**Kick-off: fixed-wing long-range observation drone**

State forest and disaster agencies want their own eyes over fires, floods and remote roads. They buy by tender, score bids on stated performance, and send crews with a pickup and no runway. We will offer a small electric fixed-wing drone with day and thermal video. Plan for 100 a year. It is a middle-priced product: cost matters, and crews must be able to afford spares.

What it must do:
- Carry 200 g of payload, camera mount included. The stabilised cameras must look from level to straight down, and at least 150° to either side.
- Stay up for one hour, with 40 minutes of it at 80 km/h and the rest loitering at 60 km/h.
- Weigh no more than 2 kg at take-off, the limit of the crews' licence class.
- Be thrown by one person, so it must stall below 13 m/s.
- Span no more than 1.4 m. Taken apart, no item may be longer than 1 m.
- Land on short grass or firm earth, sinking at 1.5 m/s and up to 8° nose up. Neither cameras nor propeller may touch the ground.
- Work in dry weather from 0 to 40 °C, and stand in full sun between flights.

What it must fit:
- The agencies' ground stations: encrypted data at 915 MHz, video at 5.8 GHz, manual control at 2.4 GHz.
- Their chargers: lithium packs of four cells in series, with XT60 plugs.

Handling:
- The battery is changed without tools, and a damaged wing half in the field with one hand tool.
- The motor must stay dead until someone at the aircraft releases it.

Processes, materials and suppliers are open. I want a layout, a mass budget and a list of what still needs testing.

**Design reasoning**

**What an hour in the air costs**

Forty minutes at 80 km/h take about 104 W and loitering about 63 W. With the climb, I budget a mean of 95 W, so 95 Wh. Lithium-polymer at some 170 Wh/kg gives 68 Wh from a 400 g pack, which is 43 minutes. Eight lithium-ion 18650 cells, four in series and two in parallel, give 14.4 V × 8 Ah = 115 Wh for the same 400 g and leave 17%. Their weakness is current: the pack holds 24 A, and full throttle with electronics takes 20 A.

I set a mass budget of 1,480 g. The estimate comes out near 1,650 g, still well under 2 kg: battery 400, gimbal 140, motor, propeller and speed controller 118, all else about 990.

**A wing that can be thrown**

The wing spans 1,200 mm and has 0.182 m². At 1,650 g and a lift coefficient of 1.12, it stalls at √(2 × 16.2 / (1.225 × 0.182 × 1.12)) = 11.4 m/s. Stretching it to the permitted 1.4 m would bring that to about 10.5 m/s, which nobody asks for, and add skin and drag.

A one-piece wing breaks the 1 m packing limit. Each outer panel therefore slides onto a 10 × 8 mm carbon tube, 900 long, and a 6 mm rear tube that stops it twisting. A tongue and one M3 screw hold it.

The short stub beside the pod slides on the same tubes. Glued on, it would be a piece of the wing half that no hand tool could change. A tongue on the pod and a second M3 screw hold it instead, and the two joints add about 9 g.

At 80 km/h the wing can pull (22.2/11.4)² = 3.8 g before it stalls. Half the lift, 31 N, acts about 250 mm out: 7.8 N m on a section modulus of 58 mm³ is 134 MPa, modest for carbon.

**Camera in front, propeller behind**

A nose propeller would turn in front of the cameras. Two motors on the wing would clear the view but double the drives. One pusher leaves the nose free. The price is balance, so gimbal and battery sit as far forward as they can, and the aircraft balances at 282 mm from the nose.

The thrust line slopes 3°. From 134 mm high at the propeller it drops 404 × tan 3° = 21 mm to the balance point, within about 3 mm of its height, so power hardly pitches the nose.

The 7 × 5 inch propeller gives about 10 N standing, 0.6 of the weight. It draws 18 A, about 1 A of it idling loss, and at 8.7 mN m an ampere that leaves 0.15 N m against the motor's rated 0.2.

**Landing without wheels**

Wheels small enough to carry would catch in grass. A hard PETG shoe on two foam pads slides instead. The pads must absorb ½ × 1.65 × 1.5² = 1.9 J. I estimate 9 mm of squeeze and a peak of 440 N, or 27 g. Six belly frames and two keels carry that up into the pod.

The camera ball hangs 39 mm above the sole, and about 30 mm remains in a level landing, or 23 after an 8° flare, which squeezes the toe more. A retracting mount would hide it, but adds a mechanism and mass. I turn the lenses up under their yoke instead.

The propeller is harder. Its tips pass 45 mm above the ground, 364 mm behind the skid's heel, so they would strike at atan(45/364) = 7° nose up. A ventral fin with a padded foot touches first, from about 3.5°. At 8°, with 8 mm of squeeze, about 10 mm remains under the blades.

**A V-tail that needs its fin**

A conventional tail has three surfaces, and would still need that strut under the propeller. Two panels at 35° save one, but only sin² 35° = 0.33 of their area's effect works in yaw. The strut, shaped as a fin, supplies the rest.

**Moving the surfaces**

Full dynamic pressure at 80 km/h, 302 Pa, over an aileron's 9,300 mm² at half its 40 mm chord is 0.056 N m. The servo's rated 0.12 N m through a 14 mm arm and a 21 mm horn gives 0.18. A ruddervator needs about 0.027 and has 0.12. Servo travel of ±32° becomes about ±20°.

The surfaces turn on 1 mm steel wire in drilled PETG lugs and brass bushes. Tape or film hinges would be lighter, but a wire can be drawn out to change a surface. Total play is about 0.6° before the servo's own.

**Holding the picture steady**

Two direct-drive gimbal motors avoid gear play. Even 200 g hung 5 mm off axis asks 0.01 N m; tilt is rated at 0.02 and pan at 0.025. A 6800 bearing carries the ball opposite the tilt motor, and four silicone dampers separate it all from the airframe. Leads pass through the hollow shafts, so a screw in an arc stops pan at ±165° and tilt at -100° and +90°, before they wind up.

**Printed shells at 100 a year**

Moulded composite needs a tool for every large shell, and injection moulding more still. Printing needs none, and a spare is just another print. ASA stands sun and heat; PETG goes where toughness or sliding counts.

Mass sets the walls. Two wing skins of 0.5 mm weigh about 180 g, and each further 0.1 mm costs 36 g. So wings and tail panels have 0.5 mm skins over webs, with stringers behind the spar, and the pod has 0.7 to 0.9 mm. Segments print on end, so ribs become the first layers and hanging blocks need 45° faces.

Motor mount and gimbal plate are laser-cut aluminium; tray and deck are laser-cut plywood. The motor plate bears only on brass inserts, which stand 0.3 mm proud, so the warm metal doesn't touch plastic.

**Leads, air and radios**

The ailerons' servo leads plug in at the wing roots. The three motor leads have 80 mm of slack, so the motor comes out of the tail with its connectors. Air enters round the turret and leaves through four slots under the boom and past the motor. Ribs beside the slots stiffen the boom where a landing compresses it.

The satellite receiver and compass sit on top. The motor leads pass within 30 mm of them, so the compass must be tested at full power. The 915 MHz antenna stands on the boom and the 5.8 GHz one hangs under it.

**Building and opening it**

Tray and deck slide into the open shells, which are then pinned and glued. Skids and fin follow, then tail, motor, gimbal and nose. The centre wings slide onto both tubes, which set them in line, and are screwed to the pod's tongues from below. The outer panels, propeller and battery come last.

Two hatches with sprung bolts open by hand. The arming button sits 200 mm ahead of the propeller, and pulling the battery plug isolates everything. That is close for a hand, and in a throw the blades follow the hand that lets go. The autopilot is therefore set to keep the released motor stopped until it has sensed the throw and the propeller is past the hand; threshold and delay have to be tested, and the wait costs some height.

**Check against the brief**

- Payload 200 g: to be tested. The fitted gimbal weighs about 140 g. With 60 g more, and the battery strapped its full 12 mm aft, the balance still moves about 5 mm forward.
- Camera angles: missed towards the rear. Travel is ±165° and past straight down, but towards the rear the pod blocks the level view, and the cameras must look down past it. Only a mount that lowers the ball in flight would clear it, with more mass and a mechanism: do the agencies need that, or may the aircraft turn instead? Steadiness is to be tested; two axes leave the horizon tilting in a bank: is a third needed?
- One hour, 80 km/h: to be tested, also at 0 °C and with an aged pack; the energy sum leaves 17% but counts neither.
- 2 kg: about 1,650 g by estimate, 1,710 at full payload, to be weighed.
- Stall below 13 m/s: 11.4 m/s calculated, 11.6 at full payload, 12.1 with that in 40 °C air; to be flown.
- Span: met, 1,200 of 1,400 mm. Longest item: met, the 900 mm spar, of 1,000.
- Landing: to be drop-tested. The 10 mm under the blades is the tightest margin, and a nose-down arrival beyond about 29° lands on the cameras, sooner with squeezed pads.
- 0 to 40 °C and sun: to be tested, above all the video transmitter, which has no airflow on the ground, and the cells and PETG under a dark skin: if they pass about 60 and 70 °C, the airframe needs a lighter colour.
- Radios and charger: met on bands, cell count and plug; link range to be tested. Radio protocol, encryption and the chargers' balance plug have to be agreed with the agencies.
- Battery without tools: met, as latch, straps and plug open by hand. Wing half: met, with a 2 mm hex key. The outer panel comes off with one screw and one plug, and the stub beside the pod with a second screw and the aileron's plug on the autopilot, under the rear hatch.
- Motor release: provided by button and autopilot; to be tested.
- Price: not costed. Bought parts, print hours and spares have to be priced at 100 a year before release.

The trade-offs I accept are thin skins that dent, and an unsealed motor and electronics that rule out rain. Still open are the 11% over my mass budget, to be cut once parts are weighed, and the missing airspeed probe: holding speed in wind must be tested, or a probe added. An hour covers roughly 70 km of track.

Nobody should throw the aircraft under power before the motor's wait has been set, and tested with the propeller off. The model that follows has no mount that lowers the ball, and we need your answer on the rearward view before we release it.

design.py (build123d, millimetres) builds the pieces and their assembly, and ends with product, the parts list, where each made piece names the folder of its shop programs. Its other words: bodies: what moves as one, the first standing still; joins: how the copies of a body hold; joints: a tree, each at 0 in the pose drawn; stops: copies that meet at the end of a range; loops: pins that close a linkage; springs: their two ends; cables: drawn only; order: each copy with the way it comes from, and how far; show: about six seconds of the product at work; yearly: how many are made in a year; spec: the ratings, loads, sizes and flows of such a product; drives: what moves each axis; tools: tool points with their payload; balances: it walks, flies, swims or balances. Part 1 of 4:

FILE: design.py
"""Fixed-wing long-range ISR drone: printed shells on carbon tubes, V-tail, pusher motor, camera gimbal in the chin.

x runs along the span and z up; a station is the distance aft of the nose tip (y = -station).
Wing and tail pieces lie in their panel's frame: x outboard, z = 0 on the hinge line.
"""

import math
from bisect import bisect
from functools import cache
from types import SimpleNamespace

from build123d import *


# ---------------------------------------------------------------- walls and fits
POD_WALL, NOSE_WALL, TAIL_WALL = 0.7, 0.8, 0.9  # two beads; thicker in nose cone and battery hatch, which are handled, and in the tail cone, which carries motor and fin
SKIN = 0.5  # of the flying surfaces: two narrow beads
FLOOR = 0.6  # the rib that a segment is printed on
FLANGE, FLANGE_T = 4, 1.2  # glue flanges and hatch sills
LAND = 0.6  # on edges that would run out sharp
GLUE = 0.1  # bond line a side
SLIP = 0.3  # on a diameter that slides
SEAM = 0.3  # round a hatch
PIN_D, PIN_L, PIN_HOLE, PIN_BOSS = 1.75, 8, 2, 4.8  # filament alignment pins
INSERT_D, SMALL_INSERT_D, INSERT_L = 4, 3, 4  # heat-set inserts M3 and M2
M2_HOLE, M3_HOLE = 2.4, 3.4
PILOT, TAPPING_HOLE = 1.8, 2.6  # for 2.2 tapping screws

# ---------------------------------------------------------------- pod
# station, half width, bottom, top, height of the widest line, fullness above and below it
POD = [
    (0, 0, 111, 111, 111, 2, 2),
    (4, 10, 103, 119, 111, 2, 2),
    (20, 22.5, 92, 127, 110.5, 2.1, 2.2),
    (45, 33, 81, 133, 109, 2.3, 2.4),
    (70, 40, 70, 137, 106, 2.4, 2.6),
    (98, 44.5, 57, 140, 102, 2.6, 2.8),
    (135, 48.5, 43, 143.5, 97, 2.7, 2.8),
    (180, 50.5, 36, 145, 93, 2.8, 2.8),
    (226, 51, 35, 145, 91, 2.8, 2.8),
    (300, 51, 35, 145, 91, 2.8, 2.8),
    (365, 48.5, 42, 145, 94, 2.8, 2.8),
    (435, 42, 63, 146, 105, 2.6, 2.6),
    (497, 34, 86, 149, 118, 2.4, 2.4),
    (570, 29, 102, 154, 128, 2.3, 2.4),
    (648, 27, 107, 159, 133, 2.4, 2.4),
    (664, 24.5, 108.5, 157.5, 133, 2.4, 2.4),
]
NOSE_END, FRONT, CENTRE, REAR, TAIL_CONE, POD_END = 96, 98.4, 226, 435, 497, 664  # seams
CROWN = 145  # top of the pod at both latches
LEDGE_Z, PLY = 75, 3  # underside and thickness of tray and deck
# a skid is a hard shoe under foam pads, which lie side by side; sole: station and height of its tip, toe, heel and end
# the belly skid begins close behind the turret and keeps it 39 off the ground; the tail skid, under the fin, touches first only above 3.5 degrees nose up
SKID = SimpleNamespace(sole=[(101, 20), (122, 0), (322, 0), (350, 24)], pads=2, shoe=0.9, top=(135, 180, 226, 300))
TAIL_SKID = SimpleNamespace(sole=[(572, 27), (590, 16), (644, 20), (652, 26)], pads=1, shoe=1.2, top=38)
PAD_T, SHOE_BEND = 20, 12
# frames, and two keels over the pads, carry a landing from the skid up to the decks
BELLY_FRAMES = SimpleNamespace(stations=(135, 165, 195, 260, 295, 330), depth=8)
KEEL = SimpleNamespace(x=9, t=0.9, depth=7)
OUTLETS = SimpleNamespace(x=(-21, -13, 13, 21), station=466, length=36, width=4.5)  # cooling air
OUTLET_RIBS = SimpleNamespace(x=(9, 17, 25), depth=4)  # beside the slots, from flange to flange: a landing compresses the boom's belly

# hatches: station of the pegged end and of the latched end at the crown, height of the sill
BATTERY_BAY = SimpleNamespace(pegged=FRONT, latched=222, sill=115, peg_z=130, way=1,
                              opening=[(39.5, 96), (42.5, 135), (43, 192), (36, 204), (20, 211)])
AVIONICS_BAY = SimpleNamespace(pegged=365, latched=274, sill=137, peg_z=135, way=-1, opening=62)
PEG_D, PEG_L, PEG_X = 3, 14, 12
# latch, measured from the latched end of its hatch and down from the crown
KNOB_L, KNOB_W, KNOB_H, KNOB_BACK = 24, 4.5, 5, 6
BOLT_W, BOLT_H, BOLT_L, BOLT_TIP, BOLT_TRAVEL, LATCH_PAD = 8, 3.6, 39.5, 1.5, 6, 3
SPRING = SimpleNamespace(wire=0.4, outer=3.4, coils=14, free=21, fitted=16)

# fittings on the rear pod
GPS = SimpleNamespace(station=407.5, side=38, height=13, floor=134.5, seat=141.6, bezel=45, top=148.7)
DATA_ANTENNA = SimpleNamespace(x=-17, station=460, seat=145)
VIDEO_ANTENNA = SimpleNamespace(x=0, station=462, seat=73)  # under the boom
SMA_D, SMA_PITCH, SMA_WALL = 6.35, 0.706, 3.5  # SMA bulkhead, 1/4-36
BUTTON = SimpleNamespace(station=482, seat=147, d=6, guard_x=6, guard_l=15, guard_w=4.4)

# ---------------------------------------------------------------- wing
WING_Z, CAMBER, INCIDENCE = 121, 0.025, 1.5  # height of the aileron hinge, section and setting
EDGE = 0.9  # thickness of trailing edges
# distance from the centreline, stations of the leading and trailing edge, thickness
CENTRE_WING = [(30, 227, 423, 24.5), (47, 228, 416, 22.8), (62, 229.5, 411, 21.8), (78, 230, 408.5, 21.3), (95, 230, 407.5, 21.3)]
INNER_WING = [(97, 230, 407.5, 21.3), (175, 232, 404.5, 20.7), (253, 236, 401, 19.8)]
MIDDLE_WING = [INNER_WING[-1], (370, 243, 395, 18.2), (488, 253.5, 387, 16)]
WING_TIP = [MIDDLE_WING[-1], (513, 258.5, 385, 15.2), (536, 265, 382, 14), (556, 273, 378, 12.6), (572, 282.5, 373.5, 11),
            (584, 292.5, 369, 9.2), (592.5, 303.5, 364, 7.2), (597.5, 316, 357, 4.8), (600, 328, 348, 2.2)]
ROOT_X, PANEL_X = CENTRE_WING[-1][0], INNER_WING[0][0]
SPAR = SimpleNamespace(d=10, bore=8, length=900, station=288, z=2.6)
REAR_TUBE = SimpleNamespace(d=6, bore=4, length=399, end_play=0.3, station=340, z=0.9)
FRONT_WEB = 262
STRINGER = SimpleNamespace(station=314, depth=4, past_servo=330)  # stiffens both skins behind the spar
WING_PINS = [(FRONT_WEB, 1), (REAR_TUBE.station, REAR_TUBE.z)]
ROOT_PINS = [(FRONT_WEB, 1), (372, -1.2)]  # locate the root rib
ROOT_VENTS = [(250, 1, 10), (273, 2, 12), (348, 0.5, 4), (381, -2.1, 3)]  # station, height, diameter
LEAD_SLOT = SimpleNamespace(station=324, z=1.5, length=14, height=7)  # passes a servo plug
TONGUE = SimpleNamespace(station=305, width=10, low=-2, high=5, length=16, screw_x=85, screw_z=-6)
# the pod's own tongue, as high as the other, holds the centre wing; it grows out of the wall at 45 degrees in the print
POD_TONGUE = SimpleNamespace(station=263, screw_x=58, outline=[(46.5, 244), (63, 260.5), (63, 268), (41, 268), (41, 249.5)])
WING_SCREWS = [(TONGUE.screw_x, TONGUE.station), (POD_TONGUE.screw_x, POD_TONGUE.station)]
CLAMP = SimpleNamespace(x=26, width=8, outer=15, reach=9.5, ears=11, slit=1.6)

# ---------------------------------------------------------------- tail
TAIL_Z, DIHEDRAL = 129, 35  # where the panels' planes meet, and their slope
TAIL_ROOT = [(16, 501, 646, 19), (28, 501.5, 646, 16), (38, 504, 646, 15)]
TAIL_PANEL = [TAIL_ROOT[-1], (70, 516.5, 641, 13.5), (100, 528.5, 636, 12), (128, 539.5, 632, 10.7), (150, 548, 628.5, 9.6),
              (167, 556, 626, 8.8), (179, 565.5, 624, 8.4), (187, 576, 622.5, 8)]
TAIL_X = TAIL_ROOT[-1][0]
ROD_D, ROD_FOOT = 3, 6
TAIL_RODS = [(548, 120), (592, 46)]  # station and length
TAIL_LEAD = 571  # station of the servo lead's way
# the ventral fin gives the weathercock stability; the tail skid under its foot reaches 29 below the propeller's tips; x runs down from TAIL_Z
FIN_FOOT = SimpleNamespace(x=TAIL_Z - TAIL_SKID.top, t=2, front=570, rear=654)
FIN = SimpleNamespace(rows=[(18, 508, 656, 14), (FIN_FOOT.x - FIN_FOOT.t / 2, 574, 652, 9)], skin=0.8, webs=(570, 612, 632), rods=[(TAIL_RODS[0][0], 46), (TAIL_RODS[1][0], 80)])
FIN_GUSSET, FIN_KEEL = [(6, -2), (6, 2), (40, 22), (40, -22)], 16  # inside the tail cone

# ---------------------------------------------------------------- control surfaces
# rows: place along the span, nose radius, station and height of the trailing edge; link: hinge to servo shaft
AILERON = SimpleNamespace(panel=Pos(0, 0, WING_Z), hinge=354, sweep=0, rows=[(254, 6, 401, -4.5), (487, 4.4, 387, -3.6)], lip=3.5,
                          lugs=(266, 372, 468), wire_from=ROOT_X + 0.6, wire=388, horn=294, link=44, servo=12, seat=-5.5)
RUDDERVATOR = SimpleNamespace(panel=Pos(0, 0, TAIL_Z) * Rot(0, -DIHEDRAL, 0), hinge=612, sweep=9, rows=[(39.2, 3.8, 646, 0), (188, 3.8, 622.5, 0)], lip=2.8,
                              lugs=(49, 160), wire_from=188.5, wire=148, horn=84, link=36.5, servo=8, seat=-4)
RUDDERVATOR_TIP = [(191.5, 593, 3.3, 622), (195, 601, 2.4, 621.3), (198, 611, 1.2, 620)]  # span, nose centre, radius, trailing edge
COVE_GAP = 0.6
WIRE_D, WIRE_HOLE, WIRE_LEG, WIRE_BEND, WIRE_POINT = 1, 1.05, 10, 2, 0.3
# a hinge wire runs free in a wide guide, and bears only in the drilled lugs and in a drilled bush on each side of a lug; a funnelled neck leads it in and seats the bush
# with 0.05 of play in lug, bush and horn, and 0.06 in the servo arm, a surface is free by 0.6 degrees; the bushes' places are from the lug's middle
GUIDE = SimpleNamespace(d=2.2, wall=SKIN, neck=1.4, neck_length=1.5, funnel=1.2)
BUSH = SimpleNamespace(d=GUIDE.d - 2 * GLUE, length=3, lead_in=0.2, places=(-4.6, 7))
LUG = SimpleNamespace(t=2.4, eye=4.4, neck=3.2, length=12, lead_in=0.35)
HORN = SimpleNamespace(t=2, arm=21, eye=6.4, hole=2.05, tang=(6, 16), foot=(3, 21))
HORN_PLATE = SimpleNamespace(width=15, length=20, t=1.2, aft=14)
# micro servo, 23 x 24 case with lugs 28 apart; x = 0 is the plane of its arm
SERVO = SimpleNamespace(length=23, bottom=-28, deck=-7.5, top=-4, shaft=5.5, lugs=32, lug_holes=28, lug_x=-11, lug_t=2, arm=14, arm_t=1.8, beside=4.2)
COVER = SimpleNamespace(t=1.6, outline=[(-39, 19.5), (3, 19.5), (23.5, 2)], window=[(-31, 17), (1.5, 17), (17, 1.5)],
                        pad=[(-52, 21), (3.5, 21), (25, 2.8)], screws=(-35, 20), post=6.5)
PUSHROD = SimpleNamespace(d=2, bend=3, leg=8, thread=10, tip=7)
CLEVIS = SimpleNamespace(width=6, height=5, fork=6, length=14, neck=1.4, collar=(1.4, 2.2), slit=0.6)
ROD_KEEPER = SimpleNamespace(height=4.4, t=1.2, reach=11, jaw=3.5, barb=0.3)

# ---------------------------------------------------------------- motor and propeller
# the thrust line slopes so that it passes through the centre of mass, and power doesn't pitch the nose down
THRUST_Z, THRUST_SLOPE = 132.3, 3
MOUNT = SimpleNamespace(station=650, t=2.28, circle=20.8, corner=3.4, centre=9, boss=8, boss_depth=7, proud=0.3)  # the inserts stand proud of their bosses
MOTOR = SimpleNamespace(d=35, length=30, base=5, stator=28, stack=10, shaft=5, stud=18, holes=[(12.5, 0), (-12.5, 0), (0, 9.5), (0, -9.5)],  # M3 on the 19 x 25 cross
                        vents=12.5, vent=5.2, leads=-20.3)
# 7 x 5 inch: 10 N and 18 A standing still on a full battery
PROP = SimpleNamespace(hub=14, hub_t=8, pitch=127, blade=[(4.5, 9, 4), (14, 11, 3.2), (25, 15.5, 2.6), (38, 18, 2.1), (50, 18, 1.8), (62, 16, 1.5), (73, 13, 1.2), (82, 9.5, 1), (89, 4.5, 0.7)])

# ---------------------------------------------------------------- gimbal
TURRET = SimpleNamespace(station=62, z=68, well=66)
BALL = SimpleNamespace(r=29, wall=1.4, side=22, face=22, split=-16, seat=16, grip=2, screws=[(12, 15), (12, -15), (-17, 0)], boss=5.6, boss_end=-4, rib=4)
YOKE = SimpleNamespace(gap=23, cheek=4, width=28, under=31, top=37, disc=61, grip=2.4)
PAN_MOTOR = SimpleNamespace(d=28, h=13, base_circle=19, bell_circle=12)
TILT_MOTOR = SimpleNamespace(d=23, h=11, base_circle=16, bell_circle=12)
TILT_BEARING = SimpleNamespace(bore=10, d=19, width=5)  # 6800
PIVOT = SimpleNamespace(flange=24, flange_t=1.5, shank=12, journal=9.99, bore=7, screws=9.5, lead_in=0.3, play=0.9)  # journal g6 in the 6800 bearing
PIVOT_SHOULDER, PIVOT_HOLE = YOKE.gap + YOKE.cheek - BALL.side, 2 + PIVOT.play
THERMAL = SimpleNamespace(x=-3, z=-7, side=21, depth=14, lens=14)
DAYLIGHT = SimpleNamespace(x=-3, z=11.7, side=14, depth=12, lens=10)
CRADLE = SimpleNamespace(mouth=6.6, wall=1.2, lead_in=0.4, collar=6)  # keys the cameras' square cases
CAMERA_PAD = SimpleNamespace(width=12, half=10, back=-24, squeeze=3)
PAN_RANGE, TILT_RANGE = (-165, 165), (-100, 90)  # at 90 the lenses are stowed under the yoke for landing
# each stop is an M2 screw whose end runs in an arc: its place, and the arc's depth
PAN_STOP, TILT_STOP, STOP_TRACK = SimpleNamespace(r=17.5, angle=-90, depth=2), SimpleNamespace(r=14.4, angle=45, depth=3.5), 3
# an M4 x 16 bolt with up to seven washers of 20 x 1.25 on top, 24 g in all, makes up for lighter cameras; its locknut hangs 7 ahead of the yoke's disc
TRIM = SimpleNamespace(station=20, width=16, hole=4.5)
DAMPER = SimpleNamespace(x=20, y=14, height=8, ball=10, neck=5, lip=7)
GIMBAL_PLATE_T, SHELF_T, GROMMET_D = 1.52, 2.4, 7
GROMMET_SHANK, GROMMET_LEAD_IN = 1.5, 0.3
PLATE_Z = TURRET.z + YOKE.top + PAN_MOTOR.h
SHELF_Z = PLATE_Z - DAMPER.height
NOSE_SCREWS = SimpleNamespace(station=90, z=(93, 112), lug=39.8, head=42)

# ---------------------------------------------------------------- equipment
DECK_Z = LEDGE_Z + PLY
# with its cables the aircraft balances at station 282, which is 27 % of the mean chord and 11 ahead of the neutral point
TRAY = SimpleNamespace(start=103, end=222, width=76, ledge=33)
DECK = SimpleNamespace(start=228, end=380, width=84, ledge=37)
RAIL_H, RAIL_T, RAIL_PLAY = 2, 0.9, 0.2  # beside tray and deck
BATTERY = SimpleNamespace(station=131, length=56, width=69, height=51, cell=18.5, trim=6)  # it is strapped one or two trim steps aft for a heavier camera
STRAP = SimpleNamespace(x=24, width=16, t=1.2, slot=2.4)
TIE = SimpleNamespace(t=1, width=3.6, slot=(8, 3))
STANDOFF_H, STUD_L = 6, 8
SOFT_MOUNT = SimpleNamespace(d=6, waist=4, below=2, above=1.5)
POWER_BOARD = SimpleNamespace(station=197, width=66, length=40, t=1.6, corner=3, holes=(58, 32), xt60=[(-4, 13), (-4, -13)], six_way=(17, -15), four_way=[(-25, 5.5), (-25, -5.5)])
AUTOPILOT = SimpleNamespace(station=316, side=40, flange=2, height=13, holes=30.5, servos=[(x, -15) for x in (8, -8, 4, -4, 0)],
                            six_way=[(-5.5, 15), (-12, -5)], four_way=[(6, 15), (13, 4), (-13, 4), (13, -5), (0, 4)])
WALL_PAD = SimpleNamespace(x=-46, station=194, z=97, bridge=1.2)  # for the speed controller, in the cooling air
ESC_SIZE = (24, 45, 11)
VIDEO_TX = SimpleNamespace(x=-16, station=256, size=(24, 36, 10))
DATA_RADIO = SimpleNamespace(x=21, station=266, size=(26, 42, 10))
RECEIVER = SimpleNamespace(x=-6, station=364, size=(13, 20, 5))
GIMBAL_BOARD = SimpleNamespace(station=92, z=119.5, size=(30, 18, 7))
BULLETS = SimpleNamespace(x=-15, station=611, z=124, pitch=7, d=5, length=22)  # they come out of the tail with the motor
PHASES = SimpleNamespace(d=2.8, x=-27, station=354)  # the motor's three leads, and where they are tied down
XT60 = SimpleNamespace(length=15.6, width=8.2, height=16, socket=8, wall=0.8, pitch=7.2, hole=4.5)
GH = SimpleNamespace(pitch=1.25, depth=3, socket=3, height=5.7)  # JST GH plugs
SERVO_PLUG, SERVO_SOCKET = (2.6, 7.8, 14), 6  # three pins at 2.54
ROOT_SOCKET, ROOT_SOCKET_DEPTH = (3.9, 10.6, 18), 9  # of a servo extension lead
PLUG_GRIP = 0.04  # by which a plug is larger than its socket

SUB = Mode.SUBTRACT
UP = (Align.CENTER, Align.CENTER, Align.MIN)
DOWN = (Align.CENTER, Align.CENTER, Align.MAX)


# ================================================================ outer bodies
def at(x, station, z):
    return Vector(x, -station, z)


def block(x0, x1, s0, s1, z0, z1):
    """A box between two x, two stations and two heights."""
    return Solid.make_box(abs(x1 - x0), abs(s1 - s0), abs(z1 - z0), Plane(at(min(x0, x1), max(s0, s1), min(z0, z1))))


def rod(a, b, d):
    return Solid.make_cylinder(d / 2, (Vector(b) - Vector(a)).length, Plane(a, z_dir=Vector(b) - Vector(a)))


def pair(shape):
    return [shape, shape.mirror(Plane.YZ)]


def prism(points, way):
    return Solid.extrude(Face(Wire.make_polygon(points)), way)


def faired(table, stretch, place):
    """A table's row at any place, on curves that pass through its rows and never overshoot them."""
    places = [stretch(row[0]) for row in table]
    rates = [[(v - u) / (q - p) for u, v in zip(a, b)] for a, b, p, q in zip(table, table[1:], places, places[1:])]
    slopes = [rates[0], *([2 * p * q / (p + q) if p * q > 0 else 0 for p, q in zip(a, b)] for a, b in zip(rates, rates[1:])), rates[-1]]
    k = min(max(bisect(places, stretch(place)), 1), len(table) - 1) - 1
    h = places[k + 1] - places[k]
    t = (stretch(place) - places[k]) / h
    return [(1 + 2 * t) * (1 - t) ** 2 * a + t * (1 - t) ** 2 * h * p + t * t * (3 - 2 * t) * b + t * t * (t - 1) * h * q
            for a, b, p, q in zip(table[k], table[k + 1], slopes[k], slopes[k + 1])][1:]


def pod_row(station):
    return faired(POD, math.sqrt, station)


def belly_height(station, x):
    half, bottom, _, mid, _, n = pod_row(station)
    return mid - (mid - bottom) * (1 - (x / half) ** n) ** (1 / n)


def pod_section(station, inset=0):
    """The pod's outline at a station, or the one that lies inset under the skin."""
    row, ahead = pod_row(station), pod_row(station + 0.1)
    half, bottom, top = (v + way * inset * math.hypot(1, (w - v) / 0.1) for v, w, way in zip(row, ahead, (-1, 1, -1)))
    mid, edges = row[3], []
    for high, n in ((top - mid, row[4]), (bottom - mid, row[5])):
        turns = [(math.cos(k * math.pi / 12), math.sin(k * math.pi / 12)) for k in range(13)]
        points = [at(half * c / (r := (abs(c) ** n + abs(s) ** n) ** (1 / n)), station, mid + high * s / r) for c, s in turns]
        edges.append(Edge.make_spline(points, [(0, 0, way * high * math.pi / 12) for way in (1, -1)], parameters=list(range(13)), scale=False))
    return Wire(edges)


@cache
def pod(s0, s1, inset=0):
    """The pod between two stations."""
    steps = 12 if s0 < 10 else max(round((s1 - s0) / (11 if s1 >= POD_END else 22)), 3)
    stations = [(math.sqrt(s0) + (math.sqrt(s1) - math.sqrt(s0)) * k / steps) ** 2 for k in range(1, steps)]
    return Solid.make_loft([pod_section(s, inset) for s in (s0, *stations, s1)])


def skin_point(row, cambered, t):
    """On a NACA four-digit section with a blunt trailing edge; t is the root of the share of the chord, negative on the lower skin."""
    x, leading, trailing, thick = row
    chord, u = trailing - leading, t * t
    half = 5 * thick * (0.2969 * abs(t) - 0.126 * u - 0.3516 * u**2 + 0.2843 * u**3 - 0.1036 * u**4) + EDGE / 2 * u
    mean = 4 * CAMBER * chord * (u * (1 - u) - 0.2) + (AILERON.hinge - leading - u * chord) * math.tan(math.radians(INCIDENCE))
    return at(x, leading + u * chord, mean * cambered + math.copysign(half, t))


def aerofoil(row, cambered, wall=0):
    """A section, or the hollow inside its wall."""
    thick = row[3]

    def skin(t):
        return skin_point(row, cambered, t)

    def point(t):
        return skin(t) + Vector(1, 0, 0).cross(skin(t + 1e-4) - skin(t - 1e-4)).normalized() * wall

    end = math.sqrt(1 - (wall - 0.05) / thick) if wall else 1
    sides = [Edge.make_spline([point(side * end * k / 10) for k in range(11)], [(point(t + 1e-3) - point(t - 1e-3)) * (side * end * 50) for t in (0, side * end)],
                              parameters=list(range(11)), scale=False) for side in (1, -1)]
    return Wire([*sides, Edge.make_line(point(end), point(-end))])


def panel(rows, cambered, wall=0, solid_tip=0):
    """A flying surface through its rows. With a wall: the hollow, which runs past the ends; the wall grows where the edge sweeps."""
    if len(rows) > 3:  # close sections, closer toward the tip
        apex = rows[-1][0] + rows[-1][3] ** 2 / 10
        stretch = lambda x: -math.sqrt(apex - x)
        first, last, steps = stretch(rows[0][0]), stretch(rows[-1][0] - solid_tip), 2 * len(rows)
        rows = [(x, *faired(rows, stretch, x)) for k in range(steps + 1) for x in [round(apex - (first + (last - first) * k / steps) ** 2, 6)]]
    if not wall:
        return Solid.make_loft([aerofoil(row, cambered) for row in rows])
    rows = [(rows[0][0] - 0.2, *rows[0][1:]), *rows[1:-1], (rows[-1][0] + 0.2, *rows[-1][1:])]
    sweeps = [(b[1] - a[1]) / (b[0] - a[0]) for a, b in zip(rows, rows[1:])]
    return Solid.make_loft([aerofoil(row, cambered, wall * math.hypot(1, 0.7 * sweep)) for row, sweep in zip(rows, [sweeps[0], *sweeps])])


def hinge_station(flap, x):
    return flap.hinge - (x - flap.rows[0][0]) * math.tan(math.radians(flap.sweep))


def hinge(flap, x):
    """A frame on the hinge line, x along it and y forward."""
    return Pos(at(x, hinge_station(flap, x), 0)) * Rot(0, 0, flap.sweep)


def flap_row(flap, x):
    a, b = flap.rows
    return [u + (v - u) * (x - a[0]) / (b[0] - a[0]) for u, v in zip(a, b)]


def flap_end(flap, x):
    """A frame on the hinge line whose -y points at the trailing edge."""
    _, _, trailing, drop = flap_row(flap, x)
    return Pos(at(x, hinge_station(flap, x), 0)) * Rot(math.degrees(math.atan2(-drop, trailing - hinge_station(flap, x))), 0, 0)


def flap_section(x, nose, radius, trailing, drop, wall=0):
    """A round nose with two straight flanks to the trailing edge."""
    reach, aim = math.hypot(trailing - nose, drop), math.atan2(drop, trailing - nose)
    taper = math.asin((radius - EDGE / 2) / reach)
    edge = 0.35 if wall else EDGE / 2
    reach = (radius - wall - edge) / math.sin(taper)
    centre, way = at(x, nose, 0), lambda angle: at(0, math.cos(angle), math.sin(angle))
    normals = [way(aim + side * (math.pi / 2 - taper)) for side in (1, -1)]
    top, bottom = (centre + n * (radius - wall) for n in normals)
    tail = [centre + way(aim) * reach + n * edge for n in normals]
    return Wire([Edge.make_three_point_arc(top, centre - way(aim) * (radius - wall), bottom), *(Edge.make_line(p, q) for p, q in ((bottom, tail[1]), (tail[1], tail[0]), (tail[0], top)))])


def flap_body(flap, wall=0, ends=(0, 0)):
    rows = [flap_row(flap, row[0] + step) for row, step in zip(flap.rows, ends)]
    return Solid.make_loft([flap_section(x, hinge_station(flap, x), r, trailing, drop, wall) for x, r, trailing, drop in rows], True)


def flap_skin(flap, aft, side):
    """Height of the upper (1) or lower (-1) flank at the horn, so far behind the hinge."""
    x, radius, trailing, drop = flap_row(flap, flap.horn)
    chord = (trailing - hinge_station(flap, x)) * math.cos(math.radians(flap.sweep))
    slope = math.atan2(drop, chord) - side * math.asin((radius - EDGE / 2) / math.hypot(chord, drop))
    return side * radius / math.cos(slope) + aft * math.tan(slope)


def cove(flap, wall=0):
    """What the fixed surface gives up to its control surface."""
    rows = [flap_row(flap, row[0] + step) for row, step in zip(flap.rows, (-9, 9))]
    a, b = (hinge(flap, row[0]).position for row in rows)
    nose = Solid.make_loft([Wire.make_circle(row[1] + COVE_GAP + wall, Plane(p, x_dir=(0, 0, 1), z_dir=b - a)) for row, p in zip(rows, (a, b))], True)
    return [nose, hinge(flap, rows[0][0]) * block(-20, 280, -flap.lip - wall, 80, -20, 20)]


# ================================================================ pod
def pod_pins(station):
    half, _, _, mid = pod_row(station)[:4]
    return [at(side * (half - 3.6), station, mid) for side in (1, -1)]


def pin_boss(place, way):
    """A boss for an alignment pin, with a cone that lets it print hanging."""
    start = Plane(Vector(place) - Vector(way), z_dir=way)
    return [Solid.make_cylinder(PIN_BOSS / 2, PIN_L, start), Solid.make_cone(PIN_BOSS / 2, 0.2, 4, start.offset(PIN_L))]


def pin_holes(places, way, depth=PIN_L / 2 + 0.3):
    return [rod(p - Vector(way) * depth, p + Vector(way) * depth, PIN_HOLE) for p in places]


def bay(hatch, grow=0):
    """The room that a hatch takes: flat sill, square at the pegs, sloping 45 degrees at the latch."""
    low, pegged, latched = hatch.sill - grow, hatch.pegged - hatch.way * grow, hatch.latched + hatch.way * grow * math.sqrt(2)
    if hatch.pegged == FRONT and grow >= 0:
        pegged -= 3
    return prism([at(-60, pegged, low), at(-60, latched - hatch.way * (CROWN - low), low), at(-60, latched + hatch.way * 9, CROWN + 9), at(-60, pegged, CROWN + 9)], (120, 0, 0))


def latch_place(hatch):
    """A frame at the crown of the latched end; the bolt shoots toward -y."""
    return Pos(at(0, hatch.latched, CROWN)) * Rot(0, 0, 90 - 90 * hatch.way)


def hatch_way(hatch):
    return at(0, hatch.way, 1).normalized()


def pegs(hatch):
    return [Location(Plane(at(x, hatch.pegged, hatch.peg_z), z_dir=hatch_way(hatch))) for x in (-PEG_X, PEG_X)]


def peg_holes(hatch, play):
    return [place * rod((0, 0, -PEG_L / 2 - play * 5), (0, 0, PEG_L / 2), PEG_D + play) for place in pegs(hatch)]


def keeper(hatch):
    """The block that a latch bolt shoots into, and its notch."""
    return (latch_place(hatch) * block(-8, 8, -8, 5, -LATCH_PAD - BOLT_H - 1, 2),
            latch_place(hatch) * block(-BOLT_W / 2 - 0.4, BOLT_W / 2 + 0.4, -12, BOLT_TIP + 0.6, -16, -LATCH_PAD))


def shell(s0, s1, on_bed, inside=(), blister=(), blister_room=(), flange=None, wall=POD_WALL):
    """A hollow length of pod, with a flat glue flange on the bed and a ramped one at the top of the print, or at the station given."""
    top, way = (flange or s1, 1) if on_bed == s0 else (s0, -1)
    with BuildPart() as ring:
        add(block(-60, 60, top - way * 9, flange or top + way * 2, 0, 175))
        add(Solid.make_loft([pod_section(top - way * 9.2, -1), pod_section(top + way * 2.2, FLANGE + 2)]), mode=SUB)
        add(block(-60, 60, on_bed - way * 2, on_bed + way * FLANGE_T, 0, 175))
        add(pod(s0 - 3, s1 + 3, FLANGE), mode=SUB)
    with BuildPart() as room:
        add(pod(s0 - 1, s1 + (0.1 if flange else 1), wall))
        for body in blister_room:
            add(body)
        add(ring.part, mode=SUB)
        for body in inside:
            add(body, mode=SUB)
    with BuildPart() as part:
        add(pod(s0, s1))
        for body in blister:
            add(body)
        add(room.part, mode=SUB)
    return part.part


def pin_bosses(station, way):
    """Lugs for the alignment pins, which ramp out of the wall."""
    pin = pod_pins(station)[0]
    corners = [(-PIN_BOSS / 2, -1), (-PIN_BOSS / 2, 6.5), (9, 24), (9, -1)]
    return pair(prism([at(pin.X + x, station + way * s, pin.Z - PIN_BOSS / 2) for x, s in corners], (0, 0, PIN_BOSS)))


def sleeve(x0, x1, station, z, flats):
    """An octagonal sleeve that lies across the print."""
    r = flats / 2 / math.cos(math.pi / 8)
    return prism([at(x0, station + r * math.cos(a), z + r * math.sin(a)) for k in range(8) for a in [math.pi / 8 * (2 * k + 1)]], (x1 - x0, 0, 0))


def nose_screws():
    return [Location(Plane(at(side * NOSE_SCREWS.lug, NOSE_SCREWS.station, z), z_dir=(side, 0, 0))) for side in (1, -1) for z in NOSE_SCREWS.z]


def make_nose_cone():
    low, high = NOSE_SCREWS.z
    with BuildPart() as room:
        add(pod(5, NOSE_END + 1, NOSE_WALL))
        add(pair(block(NOSE_SCREWS.lug + 0.2, 50, NOSE_SCREWS.station - 6, NOSE_END + 2, low - 6, high + 6)), mode=SUB)
    with BuildPart() as part:
        add(pod(0.1, NOSE_END))
        add(room.part, mode=SUB)
        with BuildSketch():  # well for the turret, open aft so that the nose slides off; it lets in the cooling air
            with Locations((0, -TURRET.station - 25)):
                SlotCenterToCenter(50, TURRET.well, rotation=90)
        extrude(amount=101, mode=SUB)
        with BuildSketch(Plane.YZ):  # land on the rim of the well
            with BuildLine():
                rim = [(-s, belly_height(s, math.sqrt((TURRET.well / 2) ** 2 - min(s - TURRET.station, 0) ** 2) + LAND)) for s in (33, 36, 40, 46, 54, 62, 72, 84, 98)]
                Spline(rim)
                Polyline(rim[-1], (rim[-1][0], 0), (rim[0][0], 0), rim[0])
            make_face()
        extrude(amount=50, both=True, mode=SUB)
        with Locations(*nose_screws()):
            Cylinder(M3_HOLE / 2, 8, align=UP, mode=SUB)
            with Locations((0, 0, NOSE_SCREWS.head - NOSE_SCREWS.lug)):
                Cylinder(3.3, 6, align=UP, mode=SUB)
    return part.part


def damper_places():
    return [(x * DAMPER.x, y * DAMPER.y) for x in (-1, 1) for y in (-1, 1)]


def make_nose_frame():
    """Front bulkhead and payload mount: the gimbal hangs from its shelf."""
    low, high = NOSE_SCREWS.z
    reach, half = TURRET.station - DAMPER.y - 6, DAMPER.x + 7
    with BuildPart() as part:
        add(Solid.make_loft([pod_section(NOSE_END), pod_section(FRONT)]))
        with BuildSketch(Plane.XZ.offset(NOSE_END)):  # air inlets and cable window
            with Locations((0, 89)):
                RectangleRounded(54, 26, 6)
            with Locations((0, 67.5)):
                SlotOverall(42, 9)
            with Locations((0, GIMBAL_BOARD.z)):
                RectangleRounded(2 * PEG_X - 9, 12, 3)
        extrude(amount=FRONT - NOSE_END, mode=SUB)
        with BuildSketch(Plane.XY.offset(SHELF_Z)):  # the shelf tapers to a tongue for the trim bolt
            edge = [(half, -NOSE_END), (half, -reach), (TRIM.width / 2, -TRIM.station)]
            Polygon(*edge, *[(-x, y) for x, y in edge[::-1]], align=None)
            with Locations((0, -TRIM.station)):
                Circle(TRIM.width / 2)
                Circle(TRIM.hole / 2, mode=SUB)
            with Locations((0, -TURRET.station)):
                Circle(PAN_MOTOR.d / 2 + 2.5, mode=SUB)
                with Locations(stop_place(PAN_STOP)):
                    Circle(3.5, mode=SUB)
                with Locations(*damper_places()):
                    Circle(DAMPER.neck / 2, mode=SUB)
        extrude(amount=-SHELF_T)
        add(pair(prism([at(half, NOSE_END, SHELF_Z - SHELF_T), at(half, NOSE_END, SHELF_Z + 16), at(half, reach, SHELF_Z), at(half, reach, SHELF_Z - SHELF_T)], (1.6, 0, 0))))
        for z in NOSE_SCREWS.z:
            add(pair(block(NOSE_SCREWS.lug - 7, NOSE_SCREWS.lug, NOSE_SCREWS.station - 4.5, NOSE_END, z - 4.5, z + 4.5)))
        with Locations(*nose_screws()):
            Cylinder(INSERT_D / 2, 7, align=DOWN, mode=SUB)
        add(pin_holes(pod_pins(FRONT), (0, 1, 0), FRONT - NOSE_END), mode=SUB)
        for x in (-PEG_X, PEG_X):  # ribs that take the hatch pegs and carry the gimbal controller
            add(block(x - 4, x + 4, GIMBAL_BOARD.station, NOSE_END, SHELF_Z, BATTERY_BAY.peg_z + 3))
        add(peg_holes(BATTERY_BAY, 0.4), mode=SUB)
    return part.part


def ledges(plate, s0, s1, stop):
    """Ledges with rails and an end stop: a plate slides in between the rails until it meets the stop."""
    rail, beyond = plate.width / 2 + RAIL_PLAY, 2 if stop == plate.end else -2
    return [*pair(block(plate.ledge, 60, s0, s1, LEDGE_Z - FLANGE_T, LEDGE_Z)), *pair(block(rail, rail + RAIL_T, s0, s1, LEDGE_Z, LEDGE_Z + RAIL_H)),
            *pair(block(plate.ledge, rail, stop, stop + beyond, LEDGE_Z, LEDGE_Z + RAIL_H))]


def keels(x, depth, first, last):
    """A pair of ribs that follow the belly between two stations."""
    crest = [(s, belly_height(s, x) + depth) for k in range(7) for s in [first + (last - first) * k / 6]]
    return pair(prism([at(x - KEEL.t / 2, s, z) for s, z in [(first, 0), *crest, (last, 0)]], (KEEL.t, 0, 0)))


def belly_frames(s0, s1):
    frames = [block(-60, 60, s - FLANGE_T / 2, s + FLANGE_T / 2, 0, LEDGE_Z - 0.5) - Solid.extrude(Face(pod_section(s - 1, BELLY_FRAMES.depth)), (0, -2, 0))
              for s in BELLY_FRAMES.stations if s0 < s < s1]
    return frames + keels(KEEL.x, KEEL.depth, s0 - 2, min(s1 + 2, BELLY_FRAMES.stations[-1]))


def wall_pad():
    """The speed controller's seat, with a tunnel for its tie."""
    x, (height, length, _) = WALL_PAD.x, ESC_SIZE
    front, rear, behind = WALL_PAD.station - length / 2, WALL_PAD.station + length / 2, x - WALL_PAD.bridge
    corners = [(x, front), (x, rear), (x - 6, rear + 8), (x - 6, front)]
    tunnel = block(behind, x - 7, WALL_PAD.station - TIE.width / 2 - 0.5, WALL_PAD.station + TIE.width / 2 + 0.5, 0, 175)
    return prism([at(*corner, WALL_PAD.z - height / 2) for corner in corners], (0, 0, height)) - tunnel


def make_front_shell():
    hatch = BATTERY_BAY
    lip, notch = keeper(hatch)
    inside = [*ledges(TRAY, FRONT - 2, CENTRE + 2, TRAY.start), *belly_frames(FRONT, CENTRE), wall_pad(), bay(hatch, FLANGE_T), lip, *pin_bosses(FRONT, 1), *pin_bosses(CENTRE, -1)]
    with BuildPart() as part:
        add(shell(FRONT, CENTRE, CENTRE, inside))
        add([bay(hatch), notch], mode=SUB)
        with BuildSketch(Plane.XY.offset(hatch.sill - FLANGE_T - 0.5)) as opening:
            Polygon(*[(x, -s) for x, s in hatch.opening], *[(-x, -s) for x, s in hatch.opening[::-1]], align=None)
            fillet(opening.vertices().filter_by_position(Axis.Y, -CENTRE, -FRONT - 9), 12)
            with Locations(*[(x, y + 5) for x, y in POWER_HOLES[::2]]):  # for the power board's rear screws and their driver
                SlotCenterToCenter(10, 6.4, rotation=90)
        extrude(amount=40, mode=SUB)
        add(pin_holes(pod_pins(FRONT), (0, 1, 0), PIN_L - (FRONT - NOSE_END) + 0.3) + pin_holes(pod_pins(CENTRE), (0, 1, 0)), mode=SUB)
    return part.part


def tube_line(tube, x0, x1, d, z=0):
    return rod(at(x0, tube.station, tube.z + z), at(x1, tube.station, tube.z + z), d)


def lead_slot(x0, x1, z=0):
    with BuildPart() as part:
        with BuildSketch(Plane.YZ.offset(x0)):
            with Locations((-LEAD_SLOT.station, LEAD_SLOT.z + z)):
                SlotOverall(LEAD_SLOT.length, LEAD_SLOT.height)
        extrude(amount=x1 - x0)
    return part.part


def gps_square(side, z0, z1):
    return block(-side / 2, side / 2, GPS.station - side / 2, GPS.station + side / 2, z0, z1)


def make_centre_shell():
    hatch = AVIONICS_BAY
    lip, notch = keeper(hatch)
    inside = [*ledges(DECK, CENTRE - 2, DECK.end + 2, DECK.end), *belly_frames(CENTRE, REAR), bay(hatch, FLANGE_T), lip, *pin_bosses(CENTRE, 1), *pin_bosses(REAR, -1),
              *pair(sleeve(CLAMP.x + CLAMP.width / 2, 60, SPAR.station, WING_Z + SPAR.z, SPAR.d + 4)), *pair(sleeve(38, 60, REAR_TUBE.station, WING_Z + REAR_TUBE.z, REAR_TUBE.d + 4)),
              *(block(x - 4, x + 4, hatch.pegged, hatch.pegged + 7, hatch.peg_z - 8, CROWN + 2) for x in (-PEG_X, PEG_X)),
              gps_square(GPS.bezel + 2.8, GPS.seat - FLANGE_T, 155), gps_square(GPS.side + 2.8, GPS.floor - FLANGE_T, 155)]
    with BuildPart() as part:
        add(shell(CENTRE, REAR, CENTRE, inside))
        add(pair(prism([at(x, s, WING_Z + TONGUE.low) for x, s in POD_TONGUE.outline], (0, 0, TONGUE.high - TONGUE.low))))
        with Locations(*[at(side * POD_TONGUE.screw_x, POD_TONGUE.station, WING_Z + TONGUE.low) for side in (1, -1)]):
            Cylinder(INSERT_D / 2, TONGUE.high - TONGUE.low, align=UP, mode=SUB)
        add([bay(hatch), notch], mode=SUB)
        with BuildSketch(Plane.XY.offset(hatch.sill)):
            with Locations((0, -hatch.pegged)):
                RectangleRounded(hatch.opening, hatch.pegged - hatch.latched - 10, 5, align=(Align.CENTER, Align.MIN))
        extrude(amount=-FLANGE_T - 0.5, mode=SUB)
        add(peg_holes(hatch, 0.4), mode=SUB)
        add([tube_line(tube, -60, 60, tube.d + SLIP, WING_Z) for tube in (SPAR, REAR_TUBE)] + [lead_slot(-60, 60, WING_Z)], mode=SUB)
        add(gps_square(GPS.bezel + 0.4, GPS.seat, 155), mode=SUB)
        add(gps_square(GPS.side + 0.4, GPS.floor, 155), mode=SUB)
        with Locations(at(0, GPS.station, GPS.floor)):  # for the receiver's plug
            Box(14, 20, 6, mode=SUB)
        add(pin_holes(pod_pins(CENTRE) + pod_pins(REAR), (0, 1, 0)), mode=SUB)
    return part.part


def antenna_seats():
    return [Pos(at(DATA_ANTENNA.x, DATA_ANTENNA.station, DATA_ANTENNA.seat)), Pos(at(VIDEO_ANTENNA.x, VIDEO_ANTENNA.station, VIDEO_ANTENNA.seat)) * Rot(0, 180, 0)]


def guard_places():
    return [Pos(at(side * BUTTON.guard_x, BUTTON.station, BUTTON.seat)) for side in (-1, 1)]


def make_rear_shell():
    inside = [*pin_bosses(REAR, 1), *pin_bosses(TAIL_CONE, -1), block(-10.5, 10.5, BUTTON.station - 9.5, TAIL_CONE + 2, BUTTON.seat - 2.6, 155),
              *(seat * rod((0, 0, -SMA_WALL), (0, 0, 8), 16) for seat in antenna_seats()),
              *(rib for x in OUTLET_RIBS.x for rib in keels(x, OUTLET_RIBS.depth, REAR - 2, TAIL_CONE + 2))]
    with BuildPart() as part:
        add(shell(REAR, TAIL_CONE, REAR, inside))
        with Locations(*antenna_seats()):
            Cylinder(6.5, SMA_WALL - 0.5, align=DOWN)
            Cylinder(6.8, 8, align=UP, mode=SUB)
            Cylinder(3.3, 12, mode=SUB)
        with Locations(at(0, BUTTON.station, BUTTON.seat)):
            Cylinder(BUTTON.d / 2 + GLUE, 8, mode=SUB)
        with BuildSketch(Plane(at(0, BUTTON.station, BUTTON.seat))):  # seat for the button and its guards
            RectangleRounded(2 * BUTTON.guard_x + BUTTON.guard_w + 2 * GLUE, BUTTON.guard_l + 2 * GLUE, BUTTON.guard_w / 2 + GLUE)
        extrude(amount=5, mode=SUB)
        with BuildSketch():
            with Locations(*[(x, -OUTLETS.station) for x in OUTLETS.x]):
                SlotOverall(OUTLETS.length, OUTLETS.width, rotation=90)
        extrude(amount=101, mode=SUB)
        add(pin_holes(pod_pins(REAR) + pod_pins(TAIL_CONE), (0, 1, 0)), mode=SUB)
    return part.part


SEAT = Location(Plane.XZ.offset(MOUNT.station)) * Pos(0, THRUST_Z) * Rot(-THRUST_SLOPE, 0, 0)  # of the motor mount; z is the shaft, pointing aft
FIN_PLACE = Pos(0, 0, TAIL_Z) * Rot(0, 90, 0)


def mount_screws():
    return [SEAT * place for place in bolt_circle(2 * MOUNT.circle)]


def tail_rod_line(station, x0, x1, d):
    return rod(at(x0, station, 0), at(x1, station, 0), d)


def make_tail_cone():
    """Its end cowls the motor. The mount's four bosses are ribs that grow out of the wall, tied by a ring.
    Over the fin, a gusset at each rod and a keel from the rear one to that ring take the tail skid's load."""
    def vee(body):
        return pair(RUDDERVATOR.panel * body)

    half, depth = MOUNT.boss / 2, MOUNT.boss_depth
    boss = prism([(x, -half, z) for x, z in ((-half, -MOUNT.proud), (12, -MOUNT.proud), (12, -depth - 20), (-half, -depth))], (0, MOUNT.boss, 0))
    root_room = panel(TAIL_ROOT, False, TAIL_WALL) - block(TAIL_X - FLANGE_T, 60, 480, 660, -20, 20)
    inside = [*pin_bosses(TAIL_CONE, 1), *(body for station, _ in TAIL_RODS for body in vee(sleeve(-1, TAIL_X, station, 0, ROD_D + 2.6))),
              *(FIN_PLACE * sleeve(0, TAIL_X, station, 0, ROD_D + 2.4) for station, _ in FIN.rods), *(place * boss for place in mount_screws()),
              *(FIN_PLACE * prism([at(x, station + FLANGE_T / 2, z) for x, z in FIN_GUSSET], (0, FLANGE_T, 0)) for station, _ in FIN.rods),
              FIN_PLACE * block(FIN_KEEL, TAIL_X, FIN.rods[-1][0], MOUNT.station - 3, -KEEL.t / 2, KEEL.t / 2)]
    with BuildPart() as part:
        add(shell(TAIL_CONE, POD_END, TAIL_CONE, inside, blister=vee(panel(TAIL_ROOT, False)), blister_room=vee(root_room), flange=MOUNT.station - 2, wall=TAIL_WALL))
        for station, _ in TAIL_RODS:
            socket = tail_rod_line(station, ROD_FOOT, TAIL_X + 1, ROD_D + 2 * GLUE)
            add([*vee(socket), FIN_PLACE * socket], mode=SUB)
        add(vee(tail_rod_line(TAIL_LEAD, TAIL_X - 3, TAIL_X + 1, 9)), mode=SUB)
        with Locations(*mount_screws()):
            Cylinder(INSERT_D / 2, INSERT_L + 1.5, align=DOWN, mode=SUB)
        add(pin_holes(pod_pins(TAIL_CONE), (0, 1, 0)), mode=SUB)
    return part.part


def make_motor_mount():
    """Of aluminium, and borne by the brass inserts: no plastic is clamped or touches the warm motor. Leads and cooling air pass its sides."""
    side = MOUNT.circle * math.sqrt(2) + 2 * MOUNT.corner
    with BuildPart() as part:
        with BuildSketch():
            RectangleRounded(side, side, MOUNT.corner)
            Circle(MOUNT.centre / 2, mode=SUB)
            with Locations(*MOTOR.holes, *bolt_circle(2 * MOUNT.circle)):
                Circle(M3_HOLE / 2, mode=SUB)
            with Locations(*bolt_circle(2 * MOTOR.vents)):
                Circle(MOTOR.vent / 2, mode=SUB)
        extrude(amount=MOUNT.t)
    return part.part


def skid_line(skid, lift):
    """A skid's sole with its upturned ends, from front to rear, so far inside the shoe; x is along the aircraft and y up."""
    corners = [Vector(-station, z) for station, z in skid.sole]
    ups = [(b - a).cross(Vector(0, 0, 1)).normalized() for a, b in zip(corners, corners[1:])]
    shifts = [ups[0], *((a + b) / (1 + a.dot(b)) for a, b in zip(ups, ups[1:])), ups[-1]]
    return FilletPolyline(*(corner + shift * lift for corner, shift in zip(corners, shifts)), radius=SHOE_BEND - lift)


def make_skid_pad():
    """Polyethylene foam of 30 kg/m3, where such skids are often printed in TPU: a sink of 1.5 m/s squeezes the pair 9 mm with 440 N,
    and 12 mm at the toe after a flare of 8 degrees, which leaves the turret 23 off the ground"""
    belly = lambda s: (-s, belly_height(s, PAD_T / 2))
    with BuildPart() as part:
        with BuildSketch():
            with BuildLine():
                sole = skid_line(SKID, SKID.shoe)
                stations = (-(sole @ 0).X, *SKID.top, -(sole @ 1).X)
                Line(sole @ 0, belly(stations[0]))
                Line(sole @ 1, belly(stations[-1]))
                for a, b in zip(stations, stations[1:]):
                    if abs(belly(a)[1] - belly(b)[1]) < 0.01:
                        Line(belly(a), belly(b))
                    else:
                        ThreePointArc(belly(a), belly((a + b) / 2), belly(b))
            make_face()
        extrude(amount=PAD_T)
    return part.part


def make_tail_pad():
    """Of the same foam, and as broad as it is deep: a tail strike at 1.5 m/s squeezes it 8 mm with 120 N."""
    with BuildPart() as part:
        with BuildSketch():
            with BuildLine():
                sole = skid_line(TAIL_SKID, TAIL_SKID.shoe)
                Polyline(sole @ 0, *(((sole @ end).X, TAIL_SKID.top) for end in (0, 1)), sole @ 1)
            make_face()
        extrude(amount=PAD_T)
    return part.part


def shoe(skid):
    """Takes the wear; it peels off with its pads to be changed."""
    with BuildPart() as part:
        with BuildSketch():
            with BuildLine():
                outer, inner = skid_line(skid, 0), skid_line(skid, skid.shoe)
                for end in (0, 1):
                    Line(outer @ end, inner @ end)
            make_face()
        extrude(amount=skid.pads * PAD_T)
    return part.part


def make_belly_skid():
    return shoe(SKID)


def make_tail_skid():
    return shoe(TAIL_SKID)


# ================================================================ hatches and latches
def hatch_shell(hatch, s0, s1, rimmed):
    end = hatch.pegged + hatch.way * SEAM
    with BuildPart() as rim:
        add(block(-60, 60, end - hatch.way * 2, end + hatch.way * FLANGE_T, hatch.sill - 5, 175))
        if rimmed:
            add(block(-60, 60, s0 - 2, hatch.latched - CROWN + hatch.sill, hatch.sill - 5, hatch.sill + FLANGE_T + GLUE))
            add(pod(s0 - 3, s1 + 3, FLANGE), mode=SUB)
    with BuildPart() as room:
        if rimmed:  # the large hatch doubles its wall toward the latch
            add(Solid.make_loft([pod_section(s0 - 1 + (s1 - s0 + 2) * k / 6, NOSE_WALL * (1 + (k / 6) ** 3)) for k in range(7)]))
        else:
            add(pod(s0 - 1, s1 + 1, POD_WALL))
        add(rim.part, mode=SUB)
        for half, length in ((7, 58), (30, 24)):  # pad for the latch, and a beam that spreads its load across the skin
            pad = [at(-half, 2, -LATCH_PAD), at(-half, -length, -LATCH_PAD), at(-half, -length - 7, 2), at(-half, 2, 2)]
            add(latch_place(hatch) * prism(pad, (2 * half, 0, 0)), mode=SUB)
        crown = pod_row(hatch.pegged)[2]
        beam = [at(-PEG_X - 3.5, end + hatch.way * s, crown + z) for s, z in ((-1, -4), (9, -4), (20, 5), (-1, 5))]  # over the pegs
        add(prism(beam, (2 * PEG_X + 7, 0, 0)), mode=SUB)
    with BuildPart() as part:
        add(pod(s0, s1))
        add(Pos(0, 0, GLUE - SEAM + LAND) * bay(hatch, -SEAM), mode=Mode.INTERSECT)
        for face in part.faces().filter_by(GeomType.PLANE).filter_by(lambda face: face.normal_at().Z < -0.5):
            extrude(face, amount=LAND, dir=(0, 0, -1))
        add(room.part, mode=SUB)
        for x in (-PEG_X, PEG_X):
            top = pod_row(hatch.pegged)[2] - 1.2
            add(prism([at(x - 3.5, end + hatch.way * s, z) for s, z in ((0, hatch.peg_z - 4), (3.5, hatch.peg_z - 4), (9, hatch.peg_z + 1.5), (9, top), (0, top))], (7, 0, 0)))
        add(peg_holes(hatch, 2 * GLUE), mode=SUB)
        add(latch_place(hatch) * block(-KNOB_W / 2 - 0.3, KNOB_W / 2 + 0.3, -KNOB_BACK, -KNOB_BACK - KNOB_L - BOLT_TRAVEL, -5, 2), mode=SUB)
    return part.part


def make_battery_hatch():
    return hatch_shell(BATTERY_BAY, FRONT, CENTRE, rimmed=True)


def make_avionics_hatch():
    return hatch_shell(AVIONICS_BAY, CENTRE, REAR, rimmed=False)


BOLT_TOP = -LATCH_PAD - 0.2

BOLT_HEEL = BOLT_L - BOLT_TIP


def make_latch_bolt():
    with BuildPart() as part:
        with BuildSketch(Plane.YZ):  # the flat ramp on top finds the lip, and draws a hatch down that stands 0.5 proud
            Polygon((1.5, BOLT_TOP), (0.5 - BOLT_TIP, BOLT_TOP - 0.5), (0.5 - BOLT_TIP, BOLT_TOP - 1.1), (BOLT_H - 0.6 - BOLT_TIP, BOLT_TOP - BOLT_H),
                    (BOLT_HEEL, BOLT_TOP - BOLT_H), (BOLT_HEEL, BOLT_TOP), align=None)
        extrude(amount=BOLT_W / 2, both=True)
        with BuildSketch(Plane.YZ) as knob:
            with Locations((KNOB_BACK, BOLT_TOP)):
                Rectangle(KNOB_L, KNOB_H - BOLT_TOP, align=Align.MIN)
            fillet(knob.vertices().group_by(Axis.Y)[-1], 4)
        extrude(amount=KNOB_W / 2, both=True)
    return part.part


def make_latch_housing():
    """Guides the bolt and seats its spring."""
    depth, back = BOLT_H + 0.4, BOLT_HEEL + SPRING.fitted
    with BuildPart() as part:
        with BuildSketch(Plane.YZ):
            Polygon((7, -LATCH_PAD), (7 + depth + 1.2, -LATCH_PAD - depth - 1.2), (back + 2, -LATCH_PAD - depth - 1.2), (back + 2, -LATCH_PAD), align=None)
        extrude(amount=BOLT_W / 2 + 2.2, both=True)
        add(block(-BOLT_W / 2 - 0.2, BOLT_W / 2 + 0.2, 0, -BOLT_HEEL - BOLT_TRAVEL - 0.5, -LATCH_PAD - depth, 0), mode=SUB)
        add(block(-depth / 2, depth / 2, 0, -back, -LATCH_PAD - depth, 0), mode=SUB)
    return part.part


def tube(d, bore, length, lead=0):
    with BuildPart() as part:
        Cylinder(d / 2, length, align=UP)
        if lead:
            chamfer(part.edges().filter_by(GeomType.CIRCLE), lead)
        if bore:
            Cylinder(bore / 2, length, align=UP, mode=SUB)
    return part.part


def make_latch_spring():
    return tube(SPRING.outer, SPRING.outer - 2 * SPRING.wire, SPRING.fitted)


def make_receiver_bezel():
    with BuildPart() as part:
        with BuildSketch():
            RectangleRounded(GPS.bezel, GPS.bezel, 2.5)
        extrude(amount=GPS.top - GPS.seat)
        chamfer(part.edges().group_by(Axis.Z)[-1], 1.6)
        Box(GPS.side + 0.4, GPS.side + 0.4, GPS.floor + GPS.height - GPS.seat, align=UP, mode=SUB)
        with BuildSketch():
            RectangleRounded(GPS.side - 2, GPS.side - 2, 2)
        extrude(amount=GPS.top - GPS.seat, mode=SUB)
    return part.part


def make_button_guard():
    with BuildPart() as part:
        with BuildSketch():
            SlotOverall(BUTTON.guard_l, BUTTON.guard_w, rotation=90)
        extrude(amount=5)
        fillet(part.edges().group_by(Axis.Z)[-1], 1.6)
    return part.part


# ================================================================ flying surfaces
def web(station, x0=0, x1=610, t=SKIN):
    return block(x0, x1, station - t / 2, station + t / 2, -30, 30)


def stringers(rows, start):
    """A blade along the inside of each skin, which ramps out of it at start."""
    blades = []
    for side in (1, -1):
        a, b = (skin_point(row, True, side * math.sqrt((STRINGER.station - row[1]) / (row[2] - row[1]))) for row in (rows[0], rows[-1]))
        corners = [(start, 1), (start + 2 * STRINGER.depth, -STRINGER.depth - SKIN), (b.X + 1, -STRINGER.depth - SKIN), (b.X + 1, 1)]
        blades.append(prism([a + (b - a) * ((x - a.X) / (b.X - a.X)) + Vector(0, -SKIN / 2, side * out) for x, out in corners], (0, SKIN, 0)))
    return blades


def wing_pins(x):
    return [at(x, station, z) for station, z in (ROOT_PINS if x == PANEL_X else WING_PINS)]


def wing_pin_bosses(x, way):
    return [body for place in wing_pins(x) for body in pin_boss(place, (way, 0, 0))]


def wire_guide(d):
    return rod(at(ROOT_X - 1, AILERON.hinge, 0), at(INNER_WING[-1][0] + 2, AILERON.hinge, 0), d)


def lead_in(tube, x):
    """The mouth of a tube's bore in a rib that faces inboard."""
    return Solid.make_cone((tube.d + SLIP) / 2 + 0.5, (tube.d + SLIP) / 2 - 0.1, 0.6, Plane(at(x - 0.1, tube.station, tube.z), z_dir=(1, 0, 0)))


def bulkhead(half, y0, y1):
    """A block between both skins; its inboard face is a 45 degree vee, which prints without support."""
    return prism([(half, y0, -12), (half, y0, 12), (-half - 12, y0, 12), (-half, y0, 0), (-half - 12, y0, -12)], (0, y1 - y0, 0))


def hollow_panel(rows, cambered, inside, solid_tip=0, skin=SKIN):
    with BuildPart() as room:
        add(panel(rows, cambered, skin, solid_tip))
        if solid_tip:
            add(Pos(rows[-1][0] - solid_tip + 2, 0, 0) * bulkhead(2.5, -680, -200), mode=SUB)
        for body in inside:
            add(body, mode=SUB)
    with BuildPart() as part:
        add(panel(rows, cambered))
        add(room.part, mode=SUB)
    return part.part


def rib(x0, x1):
    return block(x0, x1, 200, 680, -30, 30)


def rib_holes(x, holes):
    return [rod(at(x - 3, station, z), at(x + 3, station, z), d) for station, z, d in holes]


def mirrored(piece):
    with BuildPart() as part:
        mirror(piece, about=Plane.YZ)
    return part.part


def tongue(grow=0):
    return block(ROOT_X - TONGUE.length - grow, ROOT_X + grow, TONGUE.station - TONGUE.width / 2 - grow, TONGUE.station + TONGUE.width / 2 + grow, TONGUE.low - grow / 2, TONGUE.high + grow)


@cache
def make_right_centre_wing():
    boss = block(ROOT_X - TONGUE.length, ROOT_X, TONGUE.station - 6, TONGUE.station + 6, -20, TONGUE.low - 0.1)
    corners = [(52, -20), (52, TONGUE.low - 0.1), (64, TONGUE.low - 0.1), (82, -20)]  # under the pod's tongue, with a ramp for the print
    seat = prism([at(x, POD_TONGUE.station + 6, z) for x, z in corners], (0, 12, 0))
    inside = [rib(ROOT_X - 1.8, ROOT_X + 1), *(web(t.station) for t in (SPAR, REAR_TUBE)), *(tube_line(t, 0, ROOT_X, t.d + SLIP + 2.4) for t in (SPAR, REAR_TUBE)), boss, seat]
    with BuildPart() as part:
        add(hollow_panel(CENTRE_WING, True, inside))
        add(Pos(0, 0, -WING_Z) * pod(CENTRE, REAR, -GLUE), mode=SUB)
        add([tube_line(t, 0, ROOT_X + 1, t.d + SLIP) for t in (SPAR, REAR_TUBE)] + [tongue(0.2)], mode=SUB)
        with Locations(at(ROOT_X, LEAD_SLOT.station, LEAD_SLOT.z)):  # seat for the aileron's socket
            Box(6, ROOT_SOCKET[1] + 2 * GLUE, ROOT_SOCKET[0] + 2 * GLUE, mode=SUB)
        add(rib_holes(ROOT_X, [*ROOT_VENTS[:2], ROOT_VENTS[-1]]), mode=SUB)
        with Locations(*[at(x, station, TONGUE.screw_z) for x, station in WING_SCREWS]):
            Cylinder(M3_HOLE / 2, 10, mode=SUB)
            Cylinder(3.3, 8, align=DOWN, mode=SUB)
    return part.part


@cache
def make_right_root_rib():
    with BuildPart() as part:
        add(panel([CENTRE_WING[-1], INNER_WING[0]], True))
        add([tube_line(t, 0, PANEL_X + 1, t.d + 3 * SLIP) for t in (SPAR, REAR_TUBE)] + [lead_slot(ROOT_X - 1, PANEL_X + 1)], mode=SUB)  # the tubes bear in the wing, not here
        add(rib_holes(ROOT_X, ROOT_VENTS) + pin_holes(wing_pins(PANEL_X), (1, 0, 0)), mode=SUB)
        add([wire_guide(GUIDE.d), block(ROOT_X - 1, PANEL_X + 1, AILERON.hinge, AILERON.hinge + WIRE_LEG + 1.5, -(WIRE_D + SLIP) / 2, (WIRE_D + SLIP) / 2)], mode=SUB)  # for the hinge wire's leg
        add(tongue())
        chamfer(part.edges().group_by(Axis.X)[0], 0.8)
        with Locations(at(TONGUE.screw_x, TONGUE.station, TONGUE.low)):
            Cylinder(INSERT_D / 2, TONGUE.high - TONGUE.low, align=UP, mode=SUB)
    return part.part


@cache
def make_right_inner_wing():
    x0, x1, tube_end = PANEL_X, INNER_WING[-1][0], REAR_TUBE.length / 2 + REAR_TUBE.end_play
    inside = [rib(x0 - 1, x0 + FLOOR), *(web(s) for s in (FRONT_WEB, SPAR.station, REAR_TUBE.station, AILERON.hinge)), tube_line(SPAR, 0, 610, SPAR.d + SLIP + 2 * SKIN),
              wire_guide(GUIDE.d + 2 * GUIDE.wall), *wing_pin_bosses(x0, 1), web(ROOT_PINS[1][0]), *stringers(INNER_WING, x0 - 2 * STRINGER.depth - 1),
              tube_line(REAR_TUBE, 0, tube_end + 4, REAR_TUBE.d + SLIP + 2 * SKIN), *wing_pin_bosses(x1, -1), flap_end(AILERON, x1) * bulkhead(FLOOR, -60, AILERON.hinge - REAR_TUBE.station)]
    with BuildPart() as part:
        add(hollow_panel(INNER_WING, True, inside))
        add([tube_line(SPAR, 0, 610, SPAR.d + SLIP), tube_line(REAR_TUBE, 0, tube_end, REAR_TUBE.d + SLIP), lead_slot(x0 - 1, x0 + 2), wire_guide(GUIDE.d)], mode=SUB)
        add([lead_in(t, x0) for t in (SPAR, REAR_TUBE)], mode=SUB)
        with Locations(Plane(at(tube_end, REAR_TUBE.station, REAR_TUBE.z), z_dir=(1, 0, 0))):
            Cone((REAR_TUBE.d + SLIP) / 2, 0.4, 3, align=UP, mode=SUB)
        add(rib_holes(x0, [*ROOT_VENTS, (305, 2, 13), (363, -0.6, 3)]), mode=SUB)
        add(pin_holes(wing_pins(x0), (1, 0, 0), PIN_L - (PANEL_X - ROOT_X) + 0.3) + pin_holes(wing_pins(x1), (1, 0, 0)), mode=SUB)
    return part.part


def cover_place(flap):
    return hinge(flap, flap.horn) * Pos(SERVO.beside, flap.link - SERVO.shaft, flap.seat)


def plate_outline(half, z0, z1):
    return prism([(x, y, z0) for x, y in half] + [(x, -y, z0) for x, y in half[::-1]], (0, 0, z1 - z0))
